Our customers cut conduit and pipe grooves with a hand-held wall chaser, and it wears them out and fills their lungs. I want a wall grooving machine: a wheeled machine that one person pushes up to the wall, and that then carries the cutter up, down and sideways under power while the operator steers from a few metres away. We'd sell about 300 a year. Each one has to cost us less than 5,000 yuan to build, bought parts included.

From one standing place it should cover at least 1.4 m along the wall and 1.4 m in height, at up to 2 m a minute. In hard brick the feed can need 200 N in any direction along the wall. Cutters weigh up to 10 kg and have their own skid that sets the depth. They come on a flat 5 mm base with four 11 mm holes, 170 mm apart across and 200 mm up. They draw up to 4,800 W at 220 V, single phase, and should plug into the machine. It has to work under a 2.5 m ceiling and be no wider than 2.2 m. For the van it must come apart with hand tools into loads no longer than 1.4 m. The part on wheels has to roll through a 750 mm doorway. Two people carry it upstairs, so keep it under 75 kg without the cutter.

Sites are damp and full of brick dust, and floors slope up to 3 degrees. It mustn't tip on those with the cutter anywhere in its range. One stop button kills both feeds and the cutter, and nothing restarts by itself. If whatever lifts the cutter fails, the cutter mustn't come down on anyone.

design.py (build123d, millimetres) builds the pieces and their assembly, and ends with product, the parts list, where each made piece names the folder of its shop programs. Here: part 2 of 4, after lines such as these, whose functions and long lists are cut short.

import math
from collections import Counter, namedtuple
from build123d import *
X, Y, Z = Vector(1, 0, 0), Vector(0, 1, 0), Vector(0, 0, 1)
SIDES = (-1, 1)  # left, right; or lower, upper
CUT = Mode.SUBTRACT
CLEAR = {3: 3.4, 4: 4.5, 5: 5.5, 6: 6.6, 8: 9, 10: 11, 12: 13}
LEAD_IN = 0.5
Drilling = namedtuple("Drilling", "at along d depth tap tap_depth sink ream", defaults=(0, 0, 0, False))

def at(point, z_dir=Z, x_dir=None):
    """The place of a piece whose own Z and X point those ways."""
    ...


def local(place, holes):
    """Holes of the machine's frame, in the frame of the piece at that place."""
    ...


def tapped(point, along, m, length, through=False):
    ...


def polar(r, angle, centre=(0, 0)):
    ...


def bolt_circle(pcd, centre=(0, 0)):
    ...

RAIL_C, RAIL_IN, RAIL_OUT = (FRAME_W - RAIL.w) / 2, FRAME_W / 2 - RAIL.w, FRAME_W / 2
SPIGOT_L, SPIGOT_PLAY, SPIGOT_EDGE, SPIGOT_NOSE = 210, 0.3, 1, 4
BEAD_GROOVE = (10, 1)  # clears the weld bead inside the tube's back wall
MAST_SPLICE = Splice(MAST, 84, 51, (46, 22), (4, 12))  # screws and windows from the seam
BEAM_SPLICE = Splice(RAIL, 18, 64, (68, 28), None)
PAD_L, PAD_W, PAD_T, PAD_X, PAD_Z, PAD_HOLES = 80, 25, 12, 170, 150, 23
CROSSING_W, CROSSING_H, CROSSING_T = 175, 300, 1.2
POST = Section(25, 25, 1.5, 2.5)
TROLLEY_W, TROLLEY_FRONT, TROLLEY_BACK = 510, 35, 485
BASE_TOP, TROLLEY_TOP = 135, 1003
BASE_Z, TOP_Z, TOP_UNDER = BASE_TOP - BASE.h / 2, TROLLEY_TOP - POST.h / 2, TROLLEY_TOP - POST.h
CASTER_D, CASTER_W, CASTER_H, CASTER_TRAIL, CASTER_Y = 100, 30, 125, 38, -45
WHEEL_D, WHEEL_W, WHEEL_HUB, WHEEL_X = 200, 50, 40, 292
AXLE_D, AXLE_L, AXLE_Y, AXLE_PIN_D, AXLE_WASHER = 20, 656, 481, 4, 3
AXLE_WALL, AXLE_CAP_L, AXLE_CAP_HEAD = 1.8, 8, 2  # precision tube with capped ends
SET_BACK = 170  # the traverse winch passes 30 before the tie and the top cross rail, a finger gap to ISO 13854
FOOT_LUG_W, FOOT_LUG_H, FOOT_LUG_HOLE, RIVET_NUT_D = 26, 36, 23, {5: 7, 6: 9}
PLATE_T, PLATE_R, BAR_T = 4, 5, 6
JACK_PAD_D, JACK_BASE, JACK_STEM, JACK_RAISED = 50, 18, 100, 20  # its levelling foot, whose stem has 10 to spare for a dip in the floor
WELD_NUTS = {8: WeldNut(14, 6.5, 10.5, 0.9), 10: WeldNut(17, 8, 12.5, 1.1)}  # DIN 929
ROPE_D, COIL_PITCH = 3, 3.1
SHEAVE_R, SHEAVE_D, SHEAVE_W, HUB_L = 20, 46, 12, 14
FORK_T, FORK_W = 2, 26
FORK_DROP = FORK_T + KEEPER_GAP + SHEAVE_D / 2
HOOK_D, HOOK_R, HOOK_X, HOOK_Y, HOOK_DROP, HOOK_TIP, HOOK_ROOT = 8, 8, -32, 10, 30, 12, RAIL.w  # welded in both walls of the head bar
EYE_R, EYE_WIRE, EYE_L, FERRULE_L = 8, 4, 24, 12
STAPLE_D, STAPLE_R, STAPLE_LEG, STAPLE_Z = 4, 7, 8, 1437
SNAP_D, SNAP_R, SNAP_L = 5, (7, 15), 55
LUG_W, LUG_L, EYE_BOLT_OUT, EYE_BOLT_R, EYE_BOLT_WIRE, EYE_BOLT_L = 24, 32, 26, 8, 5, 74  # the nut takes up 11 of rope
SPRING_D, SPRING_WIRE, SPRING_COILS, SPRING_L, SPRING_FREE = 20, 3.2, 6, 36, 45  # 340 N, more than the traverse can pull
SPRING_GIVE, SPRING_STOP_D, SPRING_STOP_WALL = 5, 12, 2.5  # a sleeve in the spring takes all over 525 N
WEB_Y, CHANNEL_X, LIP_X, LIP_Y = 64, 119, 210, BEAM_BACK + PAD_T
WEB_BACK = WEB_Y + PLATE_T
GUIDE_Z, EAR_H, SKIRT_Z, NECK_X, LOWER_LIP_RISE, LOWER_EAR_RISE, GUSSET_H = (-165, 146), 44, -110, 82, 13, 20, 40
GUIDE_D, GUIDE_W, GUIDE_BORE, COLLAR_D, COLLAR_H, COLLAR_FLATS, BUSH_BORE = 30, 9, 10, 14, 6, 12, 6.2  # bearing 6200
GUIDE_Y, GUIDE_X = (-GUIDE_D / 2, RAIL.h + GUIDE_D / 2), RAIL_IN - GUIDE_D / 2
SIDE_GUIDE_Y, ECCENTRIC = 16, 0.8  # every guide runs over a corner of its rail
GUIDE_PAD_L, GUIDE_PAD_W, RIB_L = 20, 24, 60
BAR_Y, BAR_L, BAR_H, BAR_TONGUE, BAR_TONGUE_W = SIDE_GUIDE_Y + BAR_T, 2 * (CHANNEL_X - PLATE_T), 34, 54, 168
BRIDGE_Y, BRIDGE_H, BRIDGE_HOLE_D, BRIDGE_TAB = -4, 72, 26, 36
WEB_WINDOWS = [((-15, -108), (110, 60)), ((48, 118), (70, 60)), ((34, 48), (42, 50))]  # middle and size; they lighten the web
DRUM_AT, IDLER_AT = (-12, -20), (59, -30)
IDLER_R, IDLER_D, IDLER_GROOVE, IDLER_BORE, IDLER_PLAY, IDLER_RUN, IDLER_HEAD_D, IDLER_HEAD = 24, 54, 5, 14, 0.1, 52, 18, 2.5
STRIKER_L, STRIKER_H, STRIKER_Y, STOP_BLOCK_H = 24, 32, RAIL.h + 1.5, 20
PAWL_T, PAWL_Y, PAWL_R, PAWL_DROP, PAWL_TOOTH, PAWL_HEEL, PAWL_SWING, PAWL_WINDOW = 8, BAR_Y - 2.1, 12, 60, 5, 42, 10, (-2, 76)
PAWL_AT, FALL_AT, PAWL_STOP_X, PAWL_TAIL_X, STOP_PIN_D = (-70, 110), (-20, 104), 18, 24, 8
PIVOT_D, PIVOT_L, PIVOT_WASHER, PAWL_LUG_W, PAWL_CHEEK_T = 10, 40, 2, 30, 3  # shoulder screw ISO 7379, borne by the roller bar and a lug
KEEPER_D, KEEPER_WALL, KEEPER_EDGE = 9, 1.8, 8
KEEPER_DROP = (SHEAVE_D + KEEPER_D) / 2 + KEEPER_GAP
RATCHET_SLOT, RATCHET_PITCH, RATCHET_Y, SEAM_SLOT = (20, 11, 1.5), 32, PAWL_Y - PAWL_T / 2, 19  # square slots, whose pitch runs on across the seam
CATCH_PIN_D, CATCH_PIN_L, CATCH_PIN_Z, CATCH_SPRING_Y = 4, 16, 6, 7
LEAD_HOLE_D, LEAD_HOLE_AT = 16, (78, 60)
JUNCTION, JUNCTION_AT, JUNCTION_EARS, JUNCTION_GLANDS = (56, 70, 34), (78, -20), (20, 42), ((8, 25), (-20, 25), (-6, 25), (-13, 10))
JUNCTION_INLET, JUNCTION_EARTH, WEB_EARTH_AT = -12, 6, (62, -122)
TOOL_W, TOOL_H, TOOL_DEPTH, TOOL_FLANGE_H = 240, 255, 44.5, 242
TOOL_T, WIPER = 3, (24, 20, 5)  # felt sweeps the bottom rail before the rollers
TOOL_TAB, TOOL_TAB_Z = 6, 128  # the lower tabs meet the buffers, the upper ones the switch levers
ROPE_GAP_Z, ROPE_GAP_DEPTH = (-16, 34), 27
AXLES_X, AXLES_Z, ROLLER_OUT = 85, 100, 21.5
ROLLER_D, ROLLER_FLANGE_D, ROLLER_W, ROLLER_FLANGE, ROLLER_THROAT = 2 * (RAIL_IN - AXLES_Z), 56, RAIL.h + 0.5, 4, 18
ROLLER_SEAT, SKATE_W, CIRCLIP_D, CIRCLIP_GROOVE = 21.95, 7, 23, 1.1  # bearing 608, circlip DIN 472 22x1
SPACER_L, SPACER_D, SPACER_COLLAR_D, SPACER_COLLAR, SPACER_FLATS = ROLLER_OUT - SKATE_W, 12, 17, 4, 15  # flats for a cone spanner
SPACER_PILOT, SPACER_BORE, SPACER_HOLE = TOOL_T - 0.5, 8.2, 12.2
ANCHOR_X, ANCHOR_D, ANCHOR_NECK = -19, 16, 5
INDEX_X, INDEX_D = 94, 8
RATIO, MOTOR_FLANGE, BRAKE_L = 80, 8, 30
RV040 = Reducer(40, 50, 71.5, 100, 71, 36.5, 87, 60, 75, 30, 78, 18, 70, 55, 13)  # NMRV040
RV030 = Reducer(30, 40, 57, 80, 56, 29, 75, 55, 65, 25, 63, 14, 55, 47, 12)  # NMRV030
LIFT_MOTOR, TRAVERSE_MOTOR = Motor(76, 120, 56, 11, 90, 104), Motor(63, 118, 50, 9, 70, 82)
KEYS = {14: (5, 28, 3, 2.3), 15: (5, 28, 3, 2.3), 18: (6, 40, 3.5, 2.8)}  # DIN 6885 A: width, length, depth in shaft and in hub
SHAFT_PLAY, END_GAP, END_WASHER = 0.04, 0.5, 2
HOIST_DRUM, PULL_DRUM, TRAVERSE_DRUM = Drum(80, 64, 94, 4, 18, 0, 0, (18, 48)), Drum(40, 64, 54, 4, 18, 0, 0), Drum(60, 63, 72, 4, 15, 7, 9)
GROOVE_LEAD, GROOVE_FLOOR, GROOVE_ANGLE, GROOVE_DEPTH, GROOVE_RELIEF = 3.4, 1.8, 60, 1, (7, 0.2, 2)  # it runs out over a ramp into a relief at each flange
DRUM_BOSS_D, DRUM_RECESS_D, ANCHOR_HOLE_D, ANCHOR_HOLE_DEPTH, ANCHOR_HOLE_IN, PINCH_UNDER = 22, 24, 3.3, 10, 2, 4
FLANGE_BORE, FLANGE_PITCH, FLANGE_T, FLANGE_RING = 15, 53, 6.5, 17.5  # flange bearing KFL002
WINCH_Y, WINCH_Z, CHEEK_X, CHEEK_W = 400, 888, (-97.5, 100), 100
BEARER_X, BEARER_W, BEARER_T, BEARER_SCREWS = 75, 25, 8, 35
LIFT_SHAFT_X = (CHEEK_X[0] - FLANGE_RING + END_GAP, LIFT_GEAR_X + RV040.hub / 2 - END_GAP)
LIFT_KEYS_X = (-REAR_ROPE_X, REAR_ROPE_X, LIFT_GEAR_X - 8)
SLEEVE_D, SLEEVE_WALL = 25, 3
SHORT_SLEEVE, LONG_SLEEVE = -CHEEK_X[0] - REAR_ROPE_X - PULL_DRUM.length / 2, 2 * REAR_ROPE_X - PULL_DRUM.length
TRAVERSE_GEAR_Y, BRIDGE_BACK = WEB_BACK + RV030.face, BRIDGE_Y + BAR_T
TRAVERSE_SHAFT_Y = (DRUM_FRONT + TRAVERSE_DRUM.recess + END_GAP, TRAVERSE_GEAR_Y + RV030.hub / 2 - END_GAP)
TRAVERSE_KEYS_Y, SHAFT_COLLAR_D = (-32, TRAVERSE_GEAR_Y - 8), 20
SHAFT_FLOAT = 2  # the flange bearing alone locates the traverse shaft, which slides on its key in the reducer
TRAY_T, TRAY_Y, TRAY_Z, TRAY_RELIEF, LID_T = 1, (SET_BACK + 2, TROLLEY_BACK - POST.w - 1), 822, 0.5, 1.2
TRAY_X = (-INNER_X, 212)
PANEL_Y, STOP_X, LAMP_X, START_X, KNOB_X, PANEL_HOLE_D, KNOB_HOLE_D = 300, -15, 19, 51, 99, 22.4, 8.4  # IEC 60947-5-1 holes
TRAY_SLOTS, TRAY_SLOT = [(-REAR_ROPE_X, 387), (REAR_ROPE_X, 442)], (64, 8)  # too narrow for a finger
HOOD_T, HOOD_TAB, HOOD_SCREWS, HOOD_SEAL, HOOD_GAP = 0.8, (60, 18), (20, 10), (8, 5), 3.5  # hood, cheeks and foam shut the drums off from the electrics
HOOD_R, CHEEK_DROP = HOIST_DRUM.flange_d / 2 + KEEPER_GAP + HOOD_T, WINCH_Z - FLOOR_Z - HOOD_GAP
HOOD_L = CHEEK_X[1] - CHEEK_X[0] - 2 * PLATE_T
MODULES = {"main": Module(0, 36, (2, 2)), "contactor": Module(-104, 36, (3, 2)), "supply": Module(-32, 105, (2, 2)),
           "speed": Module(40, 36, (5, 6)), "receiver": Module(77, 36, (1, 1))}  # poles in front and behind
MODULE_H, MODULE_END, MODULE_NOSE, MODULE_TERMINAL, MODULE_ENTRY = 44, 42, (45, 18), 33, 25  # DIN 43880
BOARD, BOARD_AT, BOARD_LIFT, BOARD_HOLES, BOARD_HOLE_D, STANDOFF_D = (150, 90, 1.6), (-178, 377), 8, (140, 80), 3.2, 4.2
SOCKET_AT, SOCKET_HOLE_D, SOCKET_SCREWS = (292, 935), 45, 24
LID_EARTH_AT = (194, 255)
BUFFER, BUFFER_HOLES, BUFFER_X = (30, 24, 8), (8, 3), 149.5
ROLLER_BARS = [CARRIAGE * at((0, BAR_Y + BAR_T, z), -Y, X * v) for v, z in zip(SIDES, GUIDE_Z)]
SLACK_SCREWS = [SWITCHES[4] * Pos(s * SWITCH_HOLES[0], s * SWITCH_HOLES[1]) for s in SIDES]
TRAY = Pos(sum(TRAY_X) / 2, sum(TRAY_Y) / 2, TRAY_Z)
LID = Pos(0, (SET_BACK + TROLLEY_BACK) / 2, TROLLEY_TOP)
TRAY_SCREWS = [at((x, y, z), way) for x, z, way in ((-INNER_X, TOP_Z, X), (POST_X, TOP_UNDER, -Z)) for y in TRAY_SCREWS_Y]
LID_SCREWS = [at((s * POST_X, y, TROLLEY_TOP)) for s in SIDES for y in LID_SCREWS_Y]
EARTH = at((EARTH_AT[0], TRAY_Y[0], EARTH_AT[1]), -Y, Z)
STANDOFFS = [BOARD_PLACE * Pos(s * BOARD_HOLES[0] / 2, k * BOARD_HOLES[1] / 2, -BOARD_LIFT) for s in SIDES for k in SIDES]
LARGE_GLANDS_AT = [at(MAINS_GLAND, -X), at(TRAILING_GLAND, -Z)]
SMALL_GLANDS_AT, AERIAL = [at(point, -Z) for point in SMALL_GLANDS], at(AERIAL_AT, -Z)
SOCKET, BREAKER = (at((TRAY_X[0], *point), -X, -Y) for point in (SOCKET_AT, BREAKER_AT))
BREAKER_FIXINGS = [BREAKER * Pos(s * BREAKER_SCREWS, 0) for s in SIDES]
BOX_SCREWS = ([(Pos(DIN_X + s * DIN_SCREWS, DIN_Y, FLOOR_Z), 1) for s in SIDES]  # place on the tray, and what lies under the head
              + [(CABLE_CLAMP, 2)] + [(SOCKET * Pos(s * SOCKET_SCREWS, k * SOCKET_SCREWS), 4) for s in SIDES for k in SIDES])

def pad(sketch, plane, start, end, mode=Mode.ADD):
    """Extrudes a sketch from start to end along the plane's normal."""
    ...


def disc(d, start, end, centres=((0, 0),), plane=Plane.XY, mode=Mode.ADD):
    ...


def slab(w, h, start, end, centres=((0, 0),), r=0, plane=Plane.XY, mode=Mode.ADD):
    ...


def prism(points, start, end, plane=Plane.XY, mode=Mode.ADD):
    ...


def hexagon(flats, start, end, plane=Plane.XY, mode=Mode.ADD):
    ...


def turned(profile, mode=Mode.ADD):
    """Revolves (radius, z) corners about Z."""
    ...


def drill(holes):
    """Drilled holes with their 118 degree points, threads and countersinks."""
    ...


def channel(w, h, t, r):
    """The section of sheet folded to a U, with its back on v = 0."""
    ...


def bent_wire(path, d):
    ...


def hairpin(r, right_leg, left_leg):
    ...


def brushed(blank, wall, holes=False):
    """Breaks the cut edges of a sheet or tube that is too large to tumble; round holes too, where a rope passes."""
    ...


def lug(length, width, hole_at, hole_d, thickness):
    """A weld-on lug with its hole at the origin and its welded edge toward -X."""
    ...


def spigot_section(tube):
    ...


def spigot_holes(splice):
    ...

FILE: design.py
def spigot(splice):
    w, h = spigot_section(splice.tube)
    with BuildPart() as part:
        with BuildSketch():
            RectangleRounded(SPIGOT_L, w, SPIGOT_NOSE)
        extrude(amount=h / 2, both=True)
        chamfer(part.edges().filter_by(Plane.XY), SPIGOT_EDGE)
        slab(SPIGOT_L, BEAD_GROOVE[0], -h / 2, BEAD_GROOVE[1] - h / 2, mode=CUT)
        if splice.rebate:
            slab(SPIGOT_L, 2 * splice.rebate[0], -h / 2, splice.rebate[1] - h / 2, [(0, s * w / 2) for s in SIDES], mode=CUT)
        with BuildSketch():
            with GridLocations(2 * splice.window_at, 0, 2, 1):
                SlotOverall(*splice.window)
        extrude(amount=h / 2, both=True, mode=CUT)
        drill(spigot_holes(splice))
    return part.part


def make_splice_spigot():
    return spigot(MAST_SPLICE)


def make_beam_spigot():
    return spigot(BEAM_SPLICE)


def crossing_plate_sheet():
    with BuildPart() as part:
        pad(channel(CROSSING_H, PAD_T, CROSSING_T, CROSSING_T), Plane.YZ, -CROSSING_W / 2, CROSSING_W / 2)
    return part.part


def make_crossing_plate():
    return brushed(crossing_plate_sheet(), CROSSING_T)


AXLE_HOLE_D = 8.4


def make_sheave_fork():
    with BuildPart() as part:
        pad(channel(HUB_L + 2 * FORK_T, FORK_DROP + FORK_W, FORK_T, FORK_T), Plane.XZ, -FORK_W, FORK_W)
        with BuildSketch(Plane.YZ):
            SlotCenterToCenter(2 * FORK_DROP, FORK_W, rotation=90)
            with Locations((0, FORK_DROP)):
                Circle(AXLE_HOLE_D / 2, mode=CUT)
        extrude(amount=HUB_L, both=True, mode=Mode.INTERSECT)
    return part.part


def make_rope_hook():
    with BuildPart() as part:
        bent_wire(hairpin(HOOK_R, HOOK_DROP + HOOK_ROOT, HOOK_TIP), HOOK_D)
    return part.part


def make_staple():
    with BuildPart() as part:
        bent_wire(hairpin(STAPLE_R, STAPLE_LEG, STAPLE_LEG), STAPLE_D)
    return part.part


# ================================================================ lift carriage
REAR = Plane(origin=(0, 0, 0), x_dir=Z, z_dir=Y)  # sketches are (z, x), and pads run along Y
CARRIAGE_HOLES = [Drilling(Vector(x, WEB_BACK, z), -Y, CLEAR[6], PLATE_T + 1) for x, z in bolt_circle(RV030.pcd, DRUM_AT)]


def lift_carriage_sheet():
    t, r = PLATE_T, PLATE_R
    bottom, low_top, high_bottom, top = (z + s * EAR_H / 2 for z in GUIDE_Z for s in SIDES)
    knee = (GUIDE_Y[0] - 7, LIP_Y + 3 * t + r)  # the lower ear rises here to the lower beam rail
    crest, root = low_top + LOWER_EAR_RISE, WEB_Y - r - t  # the lower ear is deepest over its roller's window
    with BuildPart() as part:
        with BuildSketch(Plane.XY.offset(bottom)) as hat:
            half = [(CHANNEL_X, WEB_BACK), (CHANNEL_X, LIP_Y + t), (LIP_X, LIP_Y + t), (LIP_X, LIP_Y), (CHANNEL_X - t, LIP_Y), (CHANNEL_X - t, WEB_Y)]
            Polygon(*half, *[(-x, y) for x, y in reversed(half)], align=None)
            for y, radius in ((WEB_Y, r), (LIP_Y + t, r), (WEB_BACK, r + t), (LIP_Y, r + t)):
                fillet([v for v in hat.vertices() if abs(v.Y - y) < 0.01 and abs(v.X) < LIP_X - 1], radius)
        extrude(amount=top - bottom, dir=Z)
        with BuildSketch(Plane.YZ):  # the flanges' outline, with their ears
            Polygon((WEB_BACK, top), (LIP_Y, top), (LIP_Y, high_bottom), (knee[1], high_bottom), (BRIDGE_Y - t, high_bottom - GUSSET_H),
                    (BRIDGE_Y - t, DRUM_AT[1] - BRIDGE_H / 2 - t), (root, SKIRT_Z), (root, low_top), (BAR_Y + BAR_T, crest), (knee[0], crest),
                    (knee[1], low_top + LOWER_LIP_RISE), (LIP_Y, low_top + LOWER_LIP_RISE), (LIP_Y, bottom + LOWER_LIP_RISE),
                    (knee[1], bottom + LOWER_LIP_RISE), (knee[0], bottom), (WEB_BACK, bottom), align=None)
            with Locations(*[(y, z) for y in GUIDE_Y for z in GUIDE_Z]):
                Circle(CLEAR[6] / 2, mode=CUT)
            with Locations(*[(SIDE_GUIDE_Y, z) for z in GUIDE_Z]):  # windows for the side rollers and their collars
                RectangleRounded(BUSH_L + 2, GUIDE_D, 2, align=(Align.MAX, Align.CENTER), mode=CUT)
            with Locations((RATCHET_Y, sum(PAWL_WINDOW) / 2)):
                RectangleRounded(PAWL_T + 4, PAWL_WINDOW[1] - PAWL_WINDOW[0], 2, mode=CUT)
            with Locations((BRIDGE_BACK, DRUM_AT[1])):  # notches that locate the bridge
                Rectangle(2 * BAR_T, BRIDGE_TAB + 0.2, align=(Align.MAX, Align.CENTER), mode=CUT)
        extrude(amount=LIP_X, both=True, mode=Mode.INTERSECT)
        slab(SKIRT_Z - low_top, 2 * (LIP_X - NECK_X), root, WEB_BACK, [((SKIRT_Z + low_top) / 2, s * LIP_X) for s in SIDES], 3 * r, REAR, CUT)
        window = (DRUM_AT[1] + RV030.inlet + (TRAVERSE_MOTOR.length - MOTOR_FLANGE) / 2, DRUM_AT[0] - RV030.centres)
        slab(TRAVERSE_MOTOR.length + MOTOR_FLANGE + 4, TRAVERSE_MOTOR.frame + 4, WEB_Y, WEB_BACK, [window], 3, REAR, CUT)
        for middle, size in WEB_WINDOWS:
            slab(*size[::-1], WEB_Y, WEB_BACK, [middle[::-1]], 3 * r, REAR, CUT)
        disc(RV030.spigot_d + 0.3, WEB_Y, WEB_BACK, [DRUM_AT[::-1]], REAR, CUT)
        disc(LEAD_HOLE_D, WEB_Y, WEB_BACK, [LEAD_HOLE_AT[::-1], IDLER_AT[::-1]], REAR, CUT)  # for the grommet, and for a driver to the idler's screw
        disc(CLEAR[5], WEB_Y, WEB_BACK, [WEB_EARTH_AT[::-1]], REAR, CUT)
        disc(CLEAR[4], WEB_Y, WEB_BACK, [(JUNCTION_AT[1] + s * JUNCTION_EARS[1], JUNCTION_AT[0] - JUNCTION_EARS[0]) for s in SIDES], REAR, CUT)
        disc(CLEAR[8], LIP_Y, LIP_Y + t, [(v * PAD_Z, s * (PAD_X + PAD_HOLES)) for v in SIDES for s in SIDES], REAR, CUT)
        disc(CLEAR[6], LIP_Y, LIP_Y + t, [(PAD_Z, s * (PAD_X - PAD_HOLES)) for s in SIDES], REAR, CUT)
        drill(CARRIAGE_HOLES)
    return part.part


def make_lift_carriage():
    return brushed(lift_carriage_sheet(), PLATE_T)


STOP_PIN_Z = FALL_AT[1] + PAWL_R + STOP_PIN_D / 2
PIVOT_HOLE_D = PIVOT_D + 0.1
ROLLER_BAR_HOLES = [*[tapped(Vector(s * GUIDE_X, 0, BAR_T), -Z, 6, BAR_T, True) for s in SIDES],
                    *local(ROLLER_BARS[1], [tapped(place.position, Y, 3, BAR_T, True) for place in SLACK_SCREWS]),
                    Drilling(Vector(PAWL_AT[0], PAWL_AT[1] - GUIDE_Z[1], BAR_T), -Z, PIVOT_HOLE_D, BAR_T + 4, ream=True),
                    Drilling(Vector(PAWL_STOP_X, STOP_PIN_Z - GUIDE_Z[1], BAR_T), -Z, STOP_PIN_D - 0.03, BAR_T + 4, ream=True)]


def make_roller_bar():
    with BuildPart() as part:
        with BuildSketch() as outline:
            Rectangle(BAR_L, BAR_H)
            Rectangle(BAR_TONGUE_W, BAR_TONGUE, align=(Align.CENTER, Align.MAX))
            fillet([v for v in outline.vertices() if abs(v.X) < BAR_L / 2 - 1], PLATE_R)
        extrude(amount=BAR_T)
        drill(ROLLER_BAR_HOLES)
    return part.part


BRIDGE_HOLES = [*[Drilling(Vector(DRUM_AT[0] + s * FLANGE_PITCH / 2, DRUM_AT[1], BAR_T), -Z, CLEAR[6], BAR_T + 1, sink=13.5) for s in SIDES],
                Drilling(Vector(PAWL_TAIL_X, CATCH_PIN_Z, BAR_T), -Z, CATCH_PIN_D, BAR_T + 1)]


def make_drum_bridge():
    with BuildPart() as part:
        slab(BAR_L, BRIDGE_H, 0, BAR_T, [(0, DRUM_AT[1])])
        slab(2 * CHANNEL_X, BRIDGE_TAB, 0, BAR_T, [(0, DRUM_AT[1])])
        disc(BRIDGE_HOLE_D, 0, BAR_T, [DRUM_AT], mode=CUT)
        disc(AXLE_HOLE_D, 0, BAR_T, [IDLER_AT], mode=CUT)
        disc(12, 0, BAR_T, bolt_circle(RV030.pcd, DRUM_AT), mode=CUT)  # a driver reaches the reducer's screws through these
        drill(BRIDGE_HOLES)
    return part.part


def make_guide_pad():
    return lug(GUIDE_PAD_L, GUIDE_PAD_W, BAR_L / 2 - GUIDE_X, CLEAR[6], BAR_T)


def make_carriage_rib():
    """Leads the lower side guides' load into the web."""
    with BuildPart() as part:
        slab(RIB_L, WEB_Y - BAR_Y - BAR_T, 0, PLATE_T)
    return part.part


def make_striker():
    with BuildPart() as part:
        with BuildSketch() as outline:
            Rectangle(STRIKER_L, STRIKER_H, align=(Align.MIN, Align.CENTER))
            fillet(outline.vertices().group_by(Axis.X)[-1], 1)
        extrude(amount=BAR_T)
    return part.part


BUSH_L = COLLAR_H + GUIDE_W
BUSH_R = (GUIDE_BORE - SHAFT_PLAY) / 2
BUSH_OUTLINE = [(BUSH_R - 0.3, BUSH_L), (BUSH_R, BUSH_L - 0.3), (BUSH_R, COLLAR_H), (COLLAR_D / 2, COLLAR_H), (COLLAR_D / 2, 0)]
OFFSET_BORE = Drilling(Vector(-ECCENTRIC, 0, 0), Z, BUSH_BORE, BUSH_L + 1)


def make_plain_bush():
    with BuildPart() as part:
        turned([(BUSH_BORE / 2, BUSH_L), *BUSH_OUTLINE, (BUSH_BORE / 2, 0)])
    return part.part


def make_eccentric_bush():
    with BuildPart() as part:
        turned([(0, BUSH_L), *BUSH_OUTLINE, (0, 0)])
        drill([OFFSET_BORE])
        slab(2 * COLLAR_D, COLLAR_FLATS, 0, BUSH_L, mode=Mode.INTERSECT)
    return part.part


PAWL_SHEAVE = (FALL_AT[0] - PAWL_AT[0], FALL_AT[1] - PAWL_AT[1])
PAWL_TAIL = (PAWL_TAIL_X - PAWL_AT[0], PAWL_SHEAVE[1])
PAWL_FOOT = [tuple(Vector(x - RAIL_IN - PAWL_AT[0], y - PAWL_DROP).rotate(Axis.Z, PAWL_SWING))[:2]
             for x, y in ((-PAWL_TOOTH, 0), (0, 0), (0, -PAWL_HEEL), (PAWL_T, -PAWL_HEEL))]  # tooth and heel, swung clear of the rail
PAWL_KEEPER = (PAWL_SHEAVE[0], PAWL_SHEAVE[1] - KEEPER_DROP)


def pivot_hole(thickness):
    return Drilling(Vector(0, 0, thickness), -Z, PIVOT_HOLE_D, thickness + 4, ream=True)


PAWL_HOLES = [pivot_hole(PAWL_T), tapped(Vector(*PAWL_SHEAVE, PAWL_T), -Z, 8, PAWL_T, True), tapped(Vector(*PAWL_KEEPER, PAWL_T), -Z, 5, PAWL_T, True),
              Drilling(Vector(*PAWL_TAIL, PAWL_T), -Z, CATCH_PIN_D, PAWL_T + 1)]


def make_catch_pawl():
    """The hoist rope holds its tail up against the stop pin; if the rope goes slack, the spring swings its tooth into the next slot."""
    end, level = PAWL_TAIL[0] + 8, PAWL_TAIL[1]
    (x, y), edge = PAWL_KEEPER, KEEPER_EDGE
    lobe = [(x - 2 * edge, level - PAWL_R), (x - edge, y - edge), (x + edge, y - edge), (x + 2 * edge, level - PAWL_R)]
    with BuildPart() as part:
        with BuildSketch() as outline:
            Polygon(*PAWL_FOOT, (0, level - PAWL_R), *lobe, (end, level - PAWL_R), (end, level + PAWL_R), (2 * PAWL_R, level + PAWL_R),
                    (PAWL_R, PAWL_R), (-PAWL_R, PAWL_R), align=None)
            fillet(outline.vertices().sort_by(Axis.Y)[len(PAWL_FOOT):], PLATE_R)
        extrude(amount=PAWL_T, dir=Z)
        drill(PAWL_HOLES)
    return part.part


def make_pawl_cheek():
    """With the pawl it makes a fork round the fall sheave, and both bear on the pivot."""
    (x, y), edge = PAWL_KEEPER, KEEPER_EDGE
    with BuildPart() as part:
        with BuildSketch() as outline:
            Polygon((-PAWL_R, PAWL_R), (-PAWL_R, -PAWL_R), (x - edge, y - edge), (x + PAWL_R, y - edge), (x + PAWL_R, PAWL_SHEAVE[1] + PAWL_R), align=None)
            fillet(outline.vertices(), edge)
        extrude(amount=PAWL_CHEEK_T, dir=Z)
        disc(AXLE_HOLE_D, 0, PAWL_CHEEK_T, [PAWL_SHEAVE], mode=CUT)
        disc(CLEAR[5], 0, PAWL_CHEEK_T, [PAWL_KEEPER], mode=CUT)
        drill([pivot_hole(PAWL_CHEEK_T)])
    return part.part


def make_pawl_lug():
    reach = BAR_L / 2 + PAWL_AT[0]
    return lug(reach + PAWL_LUG_W / 2, PAWL_LUG_W, reach, PIVOT_HOLE_D, PLATE_T)


def make_keeper_sleeve():
    return ring(KEEPER_D - 2 * KEEPER_WALL, KEEPER_D, HUB_L)


IDLER_HOLE = tapped(Vector(0, 0, 0), Z, 8, 14)

IDLER_SEAT = (IDLER_BORE - IDLER_PLAY) / 2
IDLER_OUTLINE = [(IDLER_SEAT - 0.3, 0), (IDLER_SEAT, 0.3), (IDLER_SEAT, IDLER_RUN), (IDLER_HEAD_D / 2, IDLER_RUN), (IDLER_HEAD_D / 2, IDLER_RUN + IDLER_HEAD)]


def make_idler_pin():
    with BuildPart() as part:
        turned([(0, 0), *IDLER_OUTLINE, (0, IDLER_RUN + IDLER_HEAD)])
        drill([IDLER_HOLE])
    return part.part


def make_idler_sheave():
    """It slides along its pin as it turns, and so stays in line with the rope's turn on the drum."""
    half, r, c = SHEAVE_W / 2, IDLER_BORE / 2, LEAD_IN
    with BuildPart() as part:
        turned([(r, -half), (IDLER_D / 2, -half), (IDLER_D / 2, half - c), (IDLER_D / 2 - c, half), (r + c, half), (r, half - c)])
        with BuildSketch(Plane.XZ):
            with Locations((IDLER_R - ROPE_D / 2, 0)):
                SlotOverall(3 * IDLER_GROOVE, IDLER_GROOVE, align=(Align.MIN, Align.CENTER))
        revolve(axis=Axis.Z, mode=CUT)
    return part.part


def make_tension_spring():
    return ring(SPRING_D - 2 * SPRING_WIRE, SPRING_D, SPRING_L)


def make_spring_stop():
    return ring(SPRING_STOP_D - 2 * SPRING_STOP_WALL, SPRING_STOP_D, SPRING_L - SPRING_GIVE)


# ================================================================ tool carriage
def make_tool_plate():
    """Its back lies on y = 0; the side flanges run between the beam rails."""
    t = TOOL_T
    edge, step = TOOL_DEPTH - t, PLATE_R + 1
    with BuildPart() as part:
        pad(channel(TOOL_W, TOOL_DEPTH, t, PLATE_R), Plane(origin=(0, -t, 0)), -TOOL_H, TOOL_H)
        with BuildSketch(Plane.YZ):
            half = [(edge, TOOL_TAB_Z), (edge - TOOL_TAB, TOOL_TAB_Z), (edge - TOOL_TAB, TOOL_FLANGE_H / 2), (step, TOOL_FLANGE_H / 2), (step, TOOL_H / 2), (-t, TOOL_H / 2)]
            Polygon(*half, *[(y, -z) for y, z in reversed(half)], align=None)
            with Locations((edge, sum(ROPE_GAP_Z) / 2)):
                RectangleRounded(2 * ROPE_GAP_DEPTH, ROPE_GAP_Z[1] - ROPE_GAP_Z[0], 3, mode=CUT)
        extrude(amount=TOOL_W, both=True, mode=Mode.INTERSECT)
        axles = [(AXLES_Z, s * AXLES_X) for s in SIDES] + [(-AXLES_Z, s * (AXLES_X - ECCENTRIC)) for s in SIDES]
        disc(SPACER_HOLE, -t, 0, axles, REAR, CUT)
        disc(AXLE_HOLE_D, -t, 0, [(0, ANCHOR_X)], REAR, CUT)
        disc(INDEX_D, -t, 0, [(0, INDEX_X)], REAR, CUT)
    return part.part


def make_flanged_roller():
    tread, rim, half, end, c = ROLLER_D / 2, ROLLER_FLANGE_D / 2, ROLLER_W / 2, ROLLER_W / 2 + ROLLER_FLANGE, LEAD_IN
    seat = ROLLER_SEAT / 2
    with BuildPart() as part:
        turned([(ROLLER_THROAT / 2, -end), (rim, -end), (rim, -half), (tread, -half), (tread, half), (rim, half), (rim, end - c), (rim - c, end),
                (seat + c, end), (seat, end - c), (seat, -SKATE_W), (ROLLER_THROAT / 2, -SKATE_W)])
        disc(CIRCLIP_D, SKATE_W, SKATE_W + CIRCLIP_GROOVE, mode=CUT)
    return part.part


SPACER_OUTLINE = [(SPACER_D / 2 - 0.3, SPACER_L), (SPACER_D / 2, SPACER_L - 0.3), (SPACER_D / 2, SPACER_COLLAR),
                  (SPACER_COLLAR_D / 2, SPACER_COLLAR), (SPACER_COLLAR_D / 2, 0)]


def spacer(offset):
    with BuildPart() as part:
        turned([(0, SPACER_L), *SPACER_OUTLINE, (0, 0)])
        disc(SPACER_D, -SPACER_PILOT, 0, [(offset, 0)])
        disc(SPACER_BORE, -SPACER_PILOT, SPACER_L, mode=CUT)
        if offset:
            slab(2 * SPACER_COLLAR_D, SPACER_FLATS, -SPACER_PILOT, SPACER_L, mode=Mode.INTERSECT)
    return part.part


def make_plain_spacer():
    return spacer(0)


def make_eccentric_spacer():
    return spacer(ECCENTRIC)


ANCHOR_L, ANCHOR_R = ROLLER_OUT + ANCHOR_NECK / 2, EYE_R - EYE_WIRE / 2 - 0.05
ANCHOR_OUTLINE = [(ANCHOR_R - 0.3, ANCHOR_L), (ANCHOR_R, ANCHOR_L - 0.3), (ANCHOR_R, ANCHOR_L - ANCHOR_NECK), (ANCHOR_D / 2, ANCHOR_L - ANCHOR_NECK), (ANCHOR_D / 2, 0)]


def make_rope_post():
    with BuildPart() as part:
        turned([(SPACER_BORE / 2, ANCHOR_L), *ANCHOR_OUTLINE, (SPACER_BORE / 2, 0)])
    return part.part


# ================================================================ winches
CHEEK_HOLES = [tapped(Vector(s * HOOD_SCREWS[0], HOOD_R + HOOD_SCREWS[1], 0), Z, 4, PLATE_T, True) for s in SIDES]


def cheek(x, bore, screws):
    """Its outer face lies on z = 0 round the drum's axis; the flange turns in under the bearer."""
    top, reach = TOP_UNDER - WINCH_Z, abs(x) - BEARER_X
    with BuildPart() as part:
        with BuildSketch(Plane.YZ) as section:
            Polygon((-CHEEK_DROP, 0), (top, 0), (top, reach + BEARER_W / 2), (top - PLATE_T, reach + BEARER_W / 2), (top - PLATE_T, PLATE_T), (-CHEEK_DROP, PLATE_T), align=None)
            fillet(section.vertices().sort_by_distance((top - PLATE_T, PLATE_T))[0], PLATE_R)
            fillet(section.vertices().sort_by_distance((top, 0))[0], PLATE_R + PLATE_T)
        extrude(amount=CHEEK_W / 2, both=True)
        fillet(part.edges().filter_by(Axis.Z).group_by(Axis.Y)[0], 1)
        drill(CHEEK_HOLES)
        disc(bore, 0, PLATE_T, mode=CUT)
        disc(CLEAR[6], 0, PLATE_T, screws, mode=CUT)
        disc(CLEAR[8], top - PLATE_T, top, [(reach, s * BEARER_SCREWS) for s in SIDES], REAR, CUT)
    return part.part


def make_motor_cheek():
    return cheek(CHEEK_X[1], RV040.spigot_d + 0.3, bolt_circle(RV040.pcd))


def make_bearing_cheek():
    return cheek(CHEEK_X[0], SLEEVE_D + 5, [(s * FLANGE_PITCH / 2, 0) for s in SIDES])


def make_drum_hood():
    """Its top lies on z = 0; a tab turns up against each cheek."""
    t, (tab_w, tab_h) = HOOD_T, HOOD_TAB
    with BuildPart() as part:
        pad(channel(2 * HOOD_R, HOOD_R + CHEEK_DROP, t, t), Plane(origin=(0, 0, 0), x_dir=-Y, z_dir=X), -HOOD_L / 2, HOOD_L / 2)
        slab(6 * t, tab_w + 3 * t, -t, 0, [(s * HOOD_L / 2, 0) for s in SIDES], mode=CUT)
        pad(channel(HOOD_L, tab_h + t, t, t), Plane(origin=(0, 0, -t), x_dir=X, z_dir=-Y), -tab_w / 2, tab_w / 2)
        disc(CLEAR[4], -HOOD_L, HOOD_L, [(s * HOOD_SCREWS[0], HOOD_SCREWS[1]) for s in SIDES], Plane.YZ, CUT)
    return part.part


def drum_holes(drum, ropes):
    """Opposite the keyway, each rope ends in a hole beside a flange, where a set screw pinches it."""
    r, holes = (drum.pitch_d - ROPE_D) / 2, []
    for face, way in ((0, 1), (drum.length, -1))[:ropes]:
        reach = drum.flange + ANCHOR_HOLE_IN
        holes += [Drilling(Vector(-r, 0, face + way * reach), X, ANCHOR_HOLE_D, ANCHOR_HOLE_DEPTH), tapped(Vector(PINCH_UNDER - r, 0, face), Z * way, 4, reach)]
    if drum.lightening:
        d, pcd = drum.lightening
        holes += [Drilling(Vector(*point), Z, d, drum.length + 1) for point in bolt_circle(pcd)]
    return holes


def keyed_bore(bore, start, end):
    width, _, _, depth = KEYS[bore]
    disc(bore, start, end, mode=CUT)
    slab(bore / 2 + depth, width, start, end, [((bore / 2 + depth) / 2, 0)], mode=CUT)


def rope_drum(drum, ropes):
    r, rim, end, c = (drum.pitch_d - ROPE_D) / 2, drum.flange_d / 2, drum.length + drum.boss, LEAD_IN
    with BuildPart() as part:
        turned([(0, 0), (rim - c, 0), (rim, c), (rim, drum.flange), (r, drum.flange), (r, drum.length - drum.flange),
                (rim, drum.length - drum.flange), (rim, drum.length - c), (rim - c, drum.length), (0, drum.length)])
        if drum.boss:
            disc(DRUM_BOSS_D, drum.length, end)
            disc(DRUM_RECESS_D, 0, drum.recess, mode=CUT)
        keyed_bore(drum.bore, 0, end)
        turned([(0, end), (drum.bore / 2 + c, end), (0, end - drum.bore / 2 - c)], CUT)
        drill(drum_holes(drum, ropes))
    return part.part


def make_hoist_drum():
    return rope_drum(HOIST_DRUM, 1)


def make_pull_down_drum():
    return rope_drum(PULL_DRUM, 1)


GROOVE_ROOT, GROOVE_START = (TRAVERSE_DRUM.pitch_d - ROPE_D) / 2, TRAVERSE_DRUM.flange + ANCHOR_HOLE_IN
GROOVE_TURNS = round((TRAVERSE_DRUM.length - 2 * GROOVE_START) / GROOVE_LEAD)


def winding(section, turns):
    """Sweeps a section of (radius, z) along the traverse drum's groove, from the anchor hole on."""
    with BuildPart() as part:
        with BuildLine(mode=Mode.PRIVATE) as path:
            Helix(GROOVE_LEAD, turns * GROOVE_LEAD, TRAVERSE_DRUM.pitch_d / 2, lefthand=True)
        sweep(Plane.XZ * section.sketch, path.wire(), is_frenet=True)
    return Pos(0, 0, GROOVE_START) * Rot(0, 0, 180) * part.part


def make_traverse_drum():
    (wide, under, ramp), crest, flare = GROOVE_RELIEF, GROOVE_ROOT + GROOVE_DEPTH, math.tan(math.radians(GROOVE_ANGLE / 2))
    a, b, relief = TRAVERSE_DRUM.flange, TRAVERSE_DRUM.length - TRAVERSE_DRUM.flange, GROOVE_ROOT - under
    flank = [(GROOVE_ROOT + h, GROOVE_FLOOR / 2 + h * flare) for h in (0, GROOVE_DEPTH + 0.1)]
    with BuildSketch() as section:
        Polygon(*[(r, -z) for r, z in flank], *reversed(flank), align=None)
    blank, turn = rope_drum(TRAVERSE_DRUM, 2), winding(section, 1)
    with BuildPart() as part:
        add(blank)
        turned([(relief, a), (crest, a), (crest, b), (relief, b)], CUT)
        turned([(relief, a + wide), (crest, a + wide + ramp), (crest, b - wide - ramp), (relief, b - wide)])
        with Locations(*[(0, 0, k * GROOVE_LEAD) for k in range(GROOVE_TURNS)]):
            add(turn, mode=CUT)
    return part.part


# Steps of the shafts: diameter, from, to.
LIFT_STEPS = [(FLANGE_BORE - SHAFT_PLAY, LIFT_SHAFT_X[0], CHEEK_X[0] + END_GAP), (RV040.bore - SHAFT_PLAY, CHEEK_X[0] + END_GAP, LIFT_SHAFT_X[1])]
COLLAR_Y = (BRIDGE_BACK + FLANGE_RING, TRAVERSE_GEAR_Y - RV030.hub / 2 - SHAFT_FLOAT)
TRAVERSE_STEPS = [(FLANGE_BORE - SHAFT_PLAY, TRAVERSE_SHAFT_Y[0], COLLAR_Y[0]), (SHAFT_COLLAR_D, *COLLAR_Y), (RV030.bore - SHAFT_PLAY, COLLAR_Y[1], TRAVERSE_SHAFT_Y[1])]
LIFT_KEYWAYS = [(RV040.bore, x) for x in LIFT_KEYS_X]
TRAVERSE_KEYWAYS = list(zip((FLANGE_BORE, RV030.bore), TRAVERSE_KEYS_Y))
LIFT_END_HOLES = [tapped(Vector(0, 0, z), Z * -s, 6, 10) for s, z in zip(SIDES, LIFT_SHAFT_X)]
TRAVERSE_END_HOLES = [tapped(Vector(0, 0, TRAVERSE_SHAFT_Y[0]), Z, 6, 10)]


def key_seat(d, z):
    return at((d / 2 - KEYS[d][2], 0, z), X, Z)


def drum_shaft(steps, keyways, holes):
    with BuildPart() as part:
        for step in steps:
            disc(*step)
        rims = part.edges().filter_by(GeomType.CIRCLE).sort_by(Axis.Z)
        chamfer([rims[0], rims[-1]], LEAD_IN)
        for d, z in keyways:
            with BuildSketch(Plane(key_seat(d, z))):
                SlotOverall(KEYS[d][1], KEYS[d][0])
            extrude(amount=d, mode=CUT)
        drill(holes)
    return part.part


def make_lift_shaft():
    return drum_shaft(LIFT_STEPS, LIFT_KEYWAYS, LIFT_END_HOLES)


def make_traverse_shaft():
    return drum_shaft(TRAVERSE_STEPS, TRAVERSE_KEYWAYS, TRAVERSE_END_HOLES)


def ring(bore, outside, length):
    with BuildPart() as part:
        with BuildSketch():
            Circle(outside / 2)
            Circle(bore / 2, mode=CUT)
        extrude(amount=length)
    return part.part


def make_short_sleeve():
    return ring(SLEEVE_D - 2 * SLEEVE_WALL, SLEEVE_D, SHORT_SLEEVE)


def make_long_sleeve():
    return ring(SLEEVE_D - 2 * SLEEVE_WALL, SLEEVE_D, LONG_SLEEVE)


# ================================================================ box
def box_tray_sheet():
    # Seam sealer closes the corners and the joints with the top rails
    t, w, depth = TRAY_T, TRAY_X[1] - TRAY_X[0], TRAY_Y[1] - TRAY_Y[0]
    corner, ledge, top, lip = 2 * t + TRAY_RELIEF, TOP_UNDER - TRAY_Z, TROLLEY_TOP - 1 - TRAY_Z, TROLLEY_W / 2 - POST.r - TRAY.position.X
    openings = [*[(place, CLEAR[4] + 0.5) for place in TRAY_SCREWS], *[(place, CLEAR[4]) for place, _ in BOX_SCREWS], *[(place, STANDOFF_D) for place in STANDOFFS],
                *[(place, CLEAR[4]) for place in BREAKER_FIXINGS], (SOCKET, SOCKET_HOLE_D), (EARTH, CLEAR[5]),
                *[(place, 16.4) for place in LARGE_GLANDS_AT], *[(place, 12.4) for place in (*SMALL_GLANDS_AT, AERIAL)]]
    with BuildPart() as part:
        with BuildSketch(Plane.XZ) as section:  # the right wall turns out under its top rail
            Polygon((-w / 2, top), (-w / 2, 0), (w / 2, 0), (w / 2, ledge - t), (lip, ledge - t), (lip, ledge), (w / 2 - t, ledge), (w / 2 - t, t),
                    (t - w / 2, t), (t - w / 2, top), align=None)
            for level, radius in ((t, t), (0, 2 * t), (ledge - t, t), (ledge, 2 * t)):
                fillet([v for v in section.vertices() if abs(v.Y - level) < 0.01 and v.X < lip - 1], radius)
        extrude(amount=depth / 2 - corner, both=True)
        pad(channel(depth, ledge - TRAY_RELIEF, t, t), Plane.YZ, corner - w / 2, w / 2 - corner)
        slab(POST.w, 2 * POST.w, ledge - 1, top, [(-w / 2, -depth / 2)], mode=CUT)  # clears the front cross rail
        for place, d in openings:
            disc(d, -2 * t, 2 * t, plane=Plane(TRAY.inverse() * place), mode=CUT)
        slab(MODULES["main"].width + 1, MODULE_NOSE[0] + 1, -2 * t, 2 * t, plane=Plane(TRAY.inverse() * BREAKER), mode=CUT)
        with BuildSketch():
            with Locations(*[(x - TRAY.position.X, y - TRAY.position.Y) for x, y in TRAY_SLOTS]):
                SlotOverall(*TRAY_SLOT)
        extrude(amount=t, mode=CUT)
    return part.part


def make_box_tray():
    return brushed(box_tray_sheet(), TRAY_T)


def box_lid_sheet():
    y = PANEL_Y - LID.position.Y
    with BuildPart() as part:
        slab(TROLLEY_W, TROLLEY_BACK - SET_BACK, 0, LID_T, r=PLATE_R)
        disc(PANEL_HOLE_D, 0, LID_T, [(x, y) for x in (STOP_X, LAMP_X, START_X)], mode=CUT)
        disc(KNOB_HOLE_D, 0, LID_T, [(KNOB_X, y)], mode=CUT)
        disc(CLEAR[5], 0, LID_T, [(LID_EARTH_AT[0], LID_EARTH_AT[1] - LID.position.Y)], mode=CUT)
        disc(CLEAR[4] + 0.5, 0, LID_T, [(p.position.X, p.position.Y - LID.position.Y) for p in LID_SCREWS], mode=CUT)
    return part.part


def make_box_lid():
    return brushed(box_lid_sheet(), LID_T)


def make_relay_board():
    with BuildPart() as part:
        with BuildSketch():
            Rectangle(*BOARD[:2])
            with GridLocations(*BOARD_HOLES, 2, 2):
                Circle(BOARD_HOLE_D / 2, mode=CUT)
        extrude(amount=BOARD[2])
    return part.part


# ================================================================ bought: standard parts
FLATS = {4: 7, 5: 8, 6: 10, 8: 13, 12: 18}


def shank(d, length):
    return [(0, -length), (d / 2 - 0.5, -length), (d / 2, 0.5 - length), (d / 2, 0)]


def make_cap_screw(d, length):
    head, key = {4: (7, 3), 5: (8.5, 4), 6: (10, 5), 8: (13, 6)}[d]
    with BuildPart() as part:
        turned([*shank(d, length), (head / 2, 0), (head / 2, 0.9 * d), (head / 2 - 0.1 * d, d), (0, d)])
        hexagon(key, 0.45 * d, d, mode=CUT)
    return part.part


def make_button_screw(d, length):
    head, high, key = {6: (10.5, 3.3, 4), 8: (14, 4.4, 5)}[d]
    with BuildPart() as part:
        with BuildSketch(Plane.XZ):
            with BuildLine():
                Polyline((0.6 * key, high), (0, high), *shank(d, length), (head / 2, 0), (head / 2, 0.15 * high))
                RadiusArc((head / 2, 0.15 * high), (0.6 * key, high), -0.55 * head)
            make_face()
        revolve(axis=Axis.Z)
        hexagon(key, 0.4 * high, high, mode=CUT)
    return part.part


def make_sunk_screw(d, length):
    with BuildPart() as part:
        turned([*shank(d, length)[:-1], (d / 2, -0.62 * d), (1.12 * d, 0), (0, 0)])
        hexagon(4, -2.6, 0, mode=CUT)
    return part.part


def pan_head(stem, head, high):
    with BuildPart() as part:
        turned([*stem, (head / 2, 0), (head / 2, high), (0, high)])
        fillet(part.edges().filter_by(GeomType.CIRCLE).sort_by(Axis.Z)[-1], high / 2)
        for w, h in ((head / 2, head / 8), (head / 8, head / 2)):
            slab(w, h, high / 2, high, mode=CUT)
    return part.part


def make_pan_screw(d, length):
    return pan_head(shank(d, length), *{3: (5.6, 2.4), 4: (8, 3.1)}[d])


def pointed_shank(d, length):
    return [(0, -length), (0.1 * d, -length), (d / 2, 0.8 * d - length), (d / 2, 0)]


def make_tapping_screw(d, length):
    return pan_head(pointed_shank(d, length), 1.9 * d, 0.83 * d)


def make_hex_tapping_screw(d, length):
    with BuildPart() as part:
        turned([*pointed_shank(d, length), (0, 0)])
        disc(8.8, 0, 0.8)
        hexagon(FLATS[4], 0, 4.1)
    return part.part


def make_hex_bolt(d, length):
    with BuildPart() as part:
        turned([*shank(d, length), (0, 0)])
        hexagon(FLATS[d], 0, {5: 3.5, 8: 5.3}[d])
    return part.part


def make_set_screw(length):
    with BuildPart() as part:
        turned([*shank(4, length), (0, 0)])
        hexagon(2, -1.5, 0, mode=CUT)
    return part.part


def make_shoulder_screw():
    with BuildPart() as part:
        turned([*shank(8, 13), (PIVOT_D / 2, 0), (PIVOT_D / 2, PIVOT_L), (8, PIVOT_L), (8, PIVOT_L + 7), (0, PIVOT_L + 7)])
        hexagon(5, PIVOT_L + 3, PIVOT_L + 7, mode=CUT)
    return part.part


def make_nut(d, high):
    with BuildPart() as part:
        hexagon(FLATS[d], 0, high)
        disc(d, 0, high, mode=CUT)
    return part.part


def make_weld_nut(d):
    flats, high, pilot_d, pilot = WELD_NUTS[d]
    with BuildPart() as part:
        hexagon(flats, 0, high)
        disc(pilot_d - 0.1, -pilot, 0)
        disc(d, -pilot, high, mode=CUT)
    return part.part


def winged_hub(d):
    wing = [(0.8 * d, 0.35 * d), (2.5 * d, 1.7 * d), (2.5 * d, 2.3 * d), (1.7 * d, 2.6 * d), (0.7 * d, 1.3 * d)]
    turned([(0, 0), (d, 0), (0.8 * d, 1.3 * d), (0, 1.3 * d)])
    prism([*wing, *[(-x, z) for x, z in reversed(wing)]], -0.2 * d, 0.2 * d, Plane.XZ)


def make_wing_nut(d):
    with BuildPart() as part:
        winged_hub(d)
        disc(d, 0, 2 * d, mode=CUT)
    return part.part


def make_wing_screw(d, length):
    with BuildPart() as part:
        winged_hub(d)
        turned([*shank(d, length), (0, 0)])
    return part.part


def make_locknut(d):
    high, collar = {4: (3.2, 5), 5: (4.7, 6.2), 6: (5.2, 7), 8: (6.8, 9.2), 12: (10.8, 14.4)}[d]
    with BuildPart() as part:
        hexagon(FLATS[d], 0, high)
        turned([(0, high), (0.47 * FLATS[d], high), (0.4 * FLATS[d], collar), (0, collar)])
        disc(d, 0, 2 * high, mode=CUT)
    return part.part


def make_rivet_nut(d, wall):
    with BuildPart() as part:
        r = RIVET_NUT_D[d] / 2
        turned([(d / 2, 0), (r, 0), (r, -wall), (r + 1.2, -wall), (r + 1.2, -wall - 1.8), (r, -wall - 1.8), (r, -11), (d / 2, -11)])
    return part.part


def make_pin(d, length, bore=0):
    with BuildPart() as part:
        disc(d, 0, length)
        chamfer(part.edges().filter_by(GeomType.CIRCLE), d / 10)
        if bore:
            disc(bore, 0, length, mode=CUT)
    return part.part


def make_catch_pin():
    neck = PAWL_Y - CATCH_SPRING_Y
    with BuildPart() as part:
        add(make_pin(CATCH_PIN_D, CATCH_PIN_L))
        turned([(1.4, neck - 0.7), (CATCH_PIN_D, neck - 0.7), (CATCH_PIN_D, neck + 0.7), (1.4, neck + 0.7)], CUT)
    return part.part


def make_key(d):
    with BuildPart() as part:
        with BuildSketch():
            SlotOverall(KEYS[d][1], KEYS[d][0])
        extrude(amount=KEYS[d][0])
    return part.part


def make_circlip():
    with BuildPart() as part:
        disc(CIRCLIP_D, 0, 1)
        disc(18.4, 0, 1, [(0.4, 0)], mode=CUT)
        slab(CIRCLIP_D, 5, 0, 1, [(CIRCLIP_D / 2, 0)], mode=CUT)
    return part.part


def make_race(bore, outside, width):
    with BuildPart() as part:
        add(ring(bore, outside, width))
        chamfer(part.edges().filter_by(GeomType.CIRCLE), 0.3)
    return part.part


def make_gland(d, boot=0):
    flats, high, bore = {12: (15, 22, 6), 16: (19, 25, 10.4)}[d]
    with BuildPart() as part:
        cap = 0.56 * flats
        turned([(0, -8), (d / 2, -8), (d / 2, 0), (0.4 * flats, 3.5), (0.4 * flats, 5.5), (cap, 5.5), (cap, high - 6), (0.4 * flats, high), (0, high)])
        hexagon(flats, 0, 3.5)
        if boot:
            turned([(0, high - 6), (cap, high - 6), (cap, high + boot - 3), (cap - 3, high + boot), (0, high + boot)])
        disc(bore, -8, high + boot, mode=CUT)
    return part.part


def make_gland_nut(d):
    with BuildPart() as part:
        hexagon(d + 6, 0, 5)
        disc(d, 0, 5, mode=CUT)
    return part.part


# ================================================================ bought: wheels and rigging
def make_caster_stem():
    with BuildPart() as part:
        turned([(0, 20), (5.4, 20), (6, 19.4), (6, 0), (22, 0), (25, -3), (25, -7), (6, -7), (6, -17.1), (11, -17.1), (11, -20), (0, -20)])
    return part.part


CASTER_AXLE = at((CASTER_TRAIL, 0, CASTER_D / 2 - CASTER_H), -Y)


def make_caster_fork():
    axle, half = (CASTER_TRAIL, CASTER_D / 2 - CASTER_H), CASTER_W / 2 + 3.1
    with BuildPart() as part:
        turned([(6.05, -7.05), (26, -7.05), (29, -10), (29, -17), (6.05, -17)])
        with BuildSketch() as leg:
            Polygon((-22, -16), (-16, -42), (axle[0] - 6, axle[1] - 14), (axle[0] + 16, axle[1] - 8), (axle[0] + 14, -30), (22, -16), align=None)
            fillet(leg.vertices().sort_by(Axis.Y)[:4], 9)
        pad(leg, Plane.XZ, half, half + 3)
        pad(leg, Plane.XZ, -half - 3, -half)
        disc(10, -half, half, [axle], Plane.XZ)
        for start in (half + 3, -half - 9):
            hexagon(FLATS[8], start, start + 6, Plane(CASTER_AXLE))
        slab(34, 10, -half - 6, -half - 3, [(axle[0] + 20, axle[1] + 4)], 3, Plane.XZ)  # brake pedal
    return part.part


def wheel_centre(bore, hub_d, hub, rim_d, width):
    half = [(bore / 2, hub / 2), (hub_d / 2, hub / 2), (hub_d / 2 + 2, 3), (rim_d / 2 - 6, 3), (rim_d / 2 - 3, width / 2), (rim_d / 2, width / 2)]
    with BuildPart() as part:
        turned([*half, *[(r, -z) for r, z in reversed(half)]])
    return part.part


def tyre(rim_d, d, width, shoulder):
    with BuildPart() as part:
        disc(d, -width / 2, width / 2)
        fillet(part.edges().filter_by(GeomType.CIRCLE), shoulder)
        disc(rim_d, -width / 2, width / 2, mode=CUT)
    return part.part


def make_caster_wheel():
    return wheel_centre(10.1, 24, CASTER_W + 6, CASTER_D - 22, CASTER_W)


def make_caster_tread():
    return tyre(CASTER_D - 22, CASTER_D, CASTER_W, 8)


def make_rear_wheel():
    return wheel_centre(AXLE_D + 0.2, 38, WHEEL_HUB, WHEEL_D - 70, WHEEL_W)


def make_rear_tyre():
    return tyre(WHEEL_D - 70, WHEEL_D, WHEEL_W, 20)


def make_axle_cap():
    bore = AXLE_D - 2 * AXLE_WALL
    with BuildPart() as part:
        turned([*shank(bore, AXLE_CAP_L), (AXLE_D / 2, 0), (AXLE_D / 2, AXLE_CAP_HEAD), (0, AXLE_CAP_HEAD)])
        fillet(part.edges().filter_by(GeomType.CIRCLE).sort_by(Axis.Z)[-1], 1)
        disc(bore - 3, -AXLE_CAP_L, 0, mode=CUT)
    return part.part


def make_levelling_foot():
    r, top = JACK_PAD_D / 2, JACK_BASE + JACK_STEM
    with BuildPart() as part:
        turned([(0, 0), (r, 0), (r, 5), (9, 12), (5, 12), (5, top - LEAD_IN), (5 - LEAD_IN, top), (0, top)])
        hexagon(14, 12, JACK_BASE)
    return part.part


def make_sheave():
    root, rim, half, r = SHEAVE_R - ROPE_D / 2, SHEAVE_D / 2, SHEAVE_W / 2, 0.6 * ROPE_D
    with BuildPart() as part:
        disc(SHEAVE_D, -half, half)
        chamfer(part.edges().filter_by(GeomType.CIRCLE), 1)
        with BuildSketch(Plane.XZ):
            with BuildLine():
                Polyline((root + r, r), (rim + 1, half - 2), (rim + 1, 2 - half), (root + r, -r))
                ThreePointArc((root + r, -r), (root, 0), (root + r, r))
            make_face()
        revolve(axis=Axis.Z, mode=CUT)
        disc(13.1, -half, half, mode=CUT)
        disc(17.1, -2.05, 2.05, mode=CUT)
    return part.part


def make_sheave_hub():
    with BuildPart() as part:
        disc(13, -HUB_L / 2, HUB_L / 2)
        disc(17, -2, 2)
        disc(8.1, -HUB_L / 2, HUB_L / 2, mode=CUT)
    return part.part


def make_rope_eye():
    """A thimble eye round the origin, with its swaged ferrule along +X."""
    leave = math.degrees(math.acos((EYE_R - EYE_WIRE / 2 - 0.2) / EYE_L))
    tip = polar(EYE_L, leave - 90, polar(EYE_R, leave))
    with BuildPart() as part:
        with BuildLine(mode=Mode.PRIVATE) as path:
            Line(tip, polar(EYE_R, leave))
            ThreePointArc(polar(EYE_R, leave), (-EYE_R, 0), polar(EYE_R, -leave))
            Line(polar(EYE_R, -leave), (tip[0], -tip[1]))
        bent_wire(path.wire().trim(0.02, 0.98), EYE_WIRE)
        slab(11, 6, EYE_L - 2, EYE_L + FERRULE_L, r=2.5, plane=Plane.YZ)
    return part.part


def make_eye_bolt():
    with BuildPart() as part:
        Torus(EYE_BOLT_R, EYE_BOLT_WIRE / 2, rotation=(0, 90, 0))
        disc(10, EYE_BOLT_R - 1, EYE_BOLT_R + 4)
        disc(6, EYE_BOLT_R, EYE_BOLT_R + EYE_BOLT_L)
    return part.part


def rope_tail(drum):
    r = drum.pitch_d / 2
    disc(ROPE_D - 0.2, -r, ROPE_D / 2 + ANCHOR_HOLE_DEPTH - r - 1, [(0, drum.flange + ANCHOR_HOLE_IN)], Plane.YZ)


def make_rope_coil(drum, turns):
    """The turns that lie on the drum, and the tail in its anchor hole."""
    r, first = drum.pitch_d / 2, drum.flange + ANCHOR_HOLE_IN
    with BuildPart() as part:
        with BuildSketch(Plane.XZ):
            with Locations(*[(r, first + k * COIL_PITCH) for k in range(turns)]):
                Circle(ROPE_D / 2)
            with Locations((r, first)):
                Rectangle(1, (turns - 1) * COIL_PITCH, align=(Align.CENTER, Align.MIN))
        revolve(axis=Axis.Z)
        rope_tail(drum)
    return part.part


def make_traverse_coil(turns):
    with BuildSketch() as section:
        with Locations((TRAVERSE_DRUM.pitch_d / 2, 0)):
            Circle(ROPE_D / 2)
    coil = winding(section, turns)
    with BuildPart() as part:
        add(coil)
        rope_tail(TRAVERSE_DRUM)
    return part.part


def make_snap_hook():
    small, large = SNAP_R
    centre = (small - large, -SNAP_L)
    lean = 180 - 2 * math.degrees(math.atan2(large - small, SNAP_L))
    with BuildPart() as part:
        with BuildLine(mode=Mode.PRIVATE) as path:
            Line((small, -SNAP_L), (small, 0))
            CenterArc((0, 0), small, 0, lean)
            Line(polar(small, lean), polar(large, lean, centre))
            CenterArc(centre, large, lean, 360 - lean)
        bent_wire(path.wire(), SNAP_D)
    return part.part


def make_catch_spring():
    length, loop = FALL_AT[1] - CATCH_PIN_Z, CATCH_PIN_D + 2
    with BuildPart() as part:
        turned([(0, 2.5), (0.4, 2.5), (0.4, 8), (4, 8), (4, length - 8), (0.4, length - 8), (0.4, length - 2.5), (0, length - 2.5)])
        disc(loop, -0.5, 0.5, [(0, 0), (0, length)], Plane.XZ)
        disc(CATCH_PIN_D + 0.1, -1, 1, [(0, 0), (0, length)], Plane.XZ, CUT)
    return part.part


def make_rail_wiper():
    with BuildPart() as part:
        slab(*WIPER[:2], 0, WIPER[2])
    return part.part

def make_hood_seal():
    """A strip, cut and laid as a frame under the hood and the cheeks."""
    width, thickness = HOOD_SEAL
    with BuildPart() as part:
        slab(HOOD_L + PLATE_T + width, CHEEK_W + width, 0, thickness)
        slab(HOOD_L + PLATE_T - width, CHEEK_W - width, 0, thickness, mode=CUT)
    return part.part


def make_buffer():
    with BuildPart() as part:
        slab(*BUFFER[:2], 0, BUFFER[2], r=2)
        disc(3.2, 0, BUFFER[2], [(s * BUFFER_HOLES[0], BUFFER_HOLES[1]) for s in SIDES], mode=CUT)
    return part.part


# ================================================================ bought: drives (the reducer's output is its Z, its worm lies along Y)
WORM_D, WHEEL_FACE, SEAL_W = 16, 18, 7
MOTOR_WALL, MAGNET_T, AIR_GAP, MOTOR_BEARING, MOTOR_SHAFT_OUT, BRUSH_BACK = 2.5, 8, 0.5, (12, 28, 8), 22, 18


def motor_lead(motor):
    return motor.d / 2 + 10, 0, motor.length - BRUSH_BACK


def make_reducer_case(rv, motor):
    inlet = Plane(at((rv.centres, 0, 0), Y))
    middle = ((rv.crown - rv.base) / 2, 0)
    with BuildPart() as part:
        slab(rv.base + rv.crown, rv.length, -rv.width / 2, rv.width / 2, [middle], 8)
        with BuildSketch() as grooves:  # between the cooling ribs
            with Locations(middle):
                Rectangle(rv.base + rv.crown, rv.length)
                RectangleRounded(rv.base + rv.crown - 8, rv.length - 8, 16, mode=CUT)
        for k in range(-2, 3):
            pad(grooves, Plane.XY, k * rv.width / 7 - 2.5, k * rv.width / 7 + 2.5, CUT)
        disc(rv.boss_d, -rv.face, rv.face)
        disc(rv.spigot_d, -rv.hub / 2 + 0.5, rv.hub / 2 - 0.5)
        disc(40, -rv.length / 2, rv.inlet, plane=inlet)
        slab(motor.frame, motor.frame, rv.inlet - MOTOR_FLANGE, rv.inlet, r=8, plane=inlet)
        disc(2 * rv.centres - WORM_D + 3, -WHEEL_FACE / 2 - 1, WHEEL_FACE / 2 + 1, mode=CUT)
        disc(rv.bearing_d, -rv.hub / 2, rv.hub / 2, mode=CUT)
        disc(WORM_D + 0.1, 4 - rv.length / 2, rv.inlet, plane=inlet, mode=CUT)
        disc(24.1, rv.inlet - 30.05, rv.inlet, plane=inlet, mode=CUT)
        disc(36, rv.inlet - 2, rv.inlet, plane=inlet, mode=CUT)
        disc(6, rv.inlet - MOTOR_FLANGE, rv.inlet, bolt_circle(motor.pcd), inlet, CUT)
        for start in (-rv.face, rv.face - 11):
            disc(6, start, start + 11, bolt_circle(rv.pcd), mode=CUT)
    return part.part


def make_shaft_cover(rv):
    with BuildPart() as part:
        disc(rv.boss_d, 0, PLATE_T)
        disc(rv.hub_d + 9, 0, 13.5)
        fillet(part.edges().sort_by(Axis.Z)[-1], 2)
        disc(rv.spigot_d + 0.4, 0, 2.2, mode=CUT)
        disc(rv.hub_d + 4, 0, 11.5, mode=CUT)
        disc(CLEAR[6], 0, PLATE_T, bolt_circle(rv.pcd), mode=CUT)
    return part.part


def make_worm_wheel(rv):
    with BuildPart() as part:
        disc(rv.hub_d, -rv.hub / 2, rv.hub / 2)
        disc(rv.hub_d + 5, -WHEEL_FACE / 2 - 0.95, WHEEL_FACE / 2 + 0.95)
        disc(2 * rv.centres - WORM_D - 0.4, -WHEEL_FACE / 2, WHEEL_FACE / 2)
        keyed_bore(rv.bore, -rv.hub / 2, rv.hub / 2)
    return part.part


def motor_shaft_end(motor, mode):
    disc(motor.shaft_d, -MOTOR_SHAFT_OUT, 0, mode=mode)
    slab(3, 3, -MOTOR_SHAFT_OUT, -2.5, [(motor.shaft_d / 2, 0)], mode=mode)


def make_worm(rv, motor):
    """In the motor's frame, with the keyed socket for its shaft."""
    with BuildPart() as part:
        disc(WORM_D, 4.05 - rv.inlet - rv.length / 2, -30)
        disc(24, -30, -2.5)
        motor_shaft_end(motor, CUT)
    return part.part


def make_motor_housing(motor, tail=False):
    bore, seat, wide = MOTOR_BEARING
    out, _, brushes = motor_lead(motor)
    with BuildPart() as part:
        slab(motor.frame, motor.frame, 0, MOTOR_FLANGE, r=8)
        disc(36, -2, 0)
        disc(motor.d, MOTOR_FLANGE, motor.length)
        fillet(part.edges().sort_by(Axis.Z)[-1], 4)
        disc(15, 0, out, [(0, brushes)], Plane.YZ)  # the lead's gland
        disc(motor.d - 2 * MOTOR_WALL, 2 + wide, motor.length - 2 - wide, mode=CUT)
        disc(seat, 2, motor.length - 2, mode=CUT)
        disc(bore + 1, -2, motor.length if tail else 2, mode=CUT)
        disc(CLEAR[6], 0, MOTOR_FLANGE, bolt_circle(motor.pcd), mode=CUT)
    return part.part
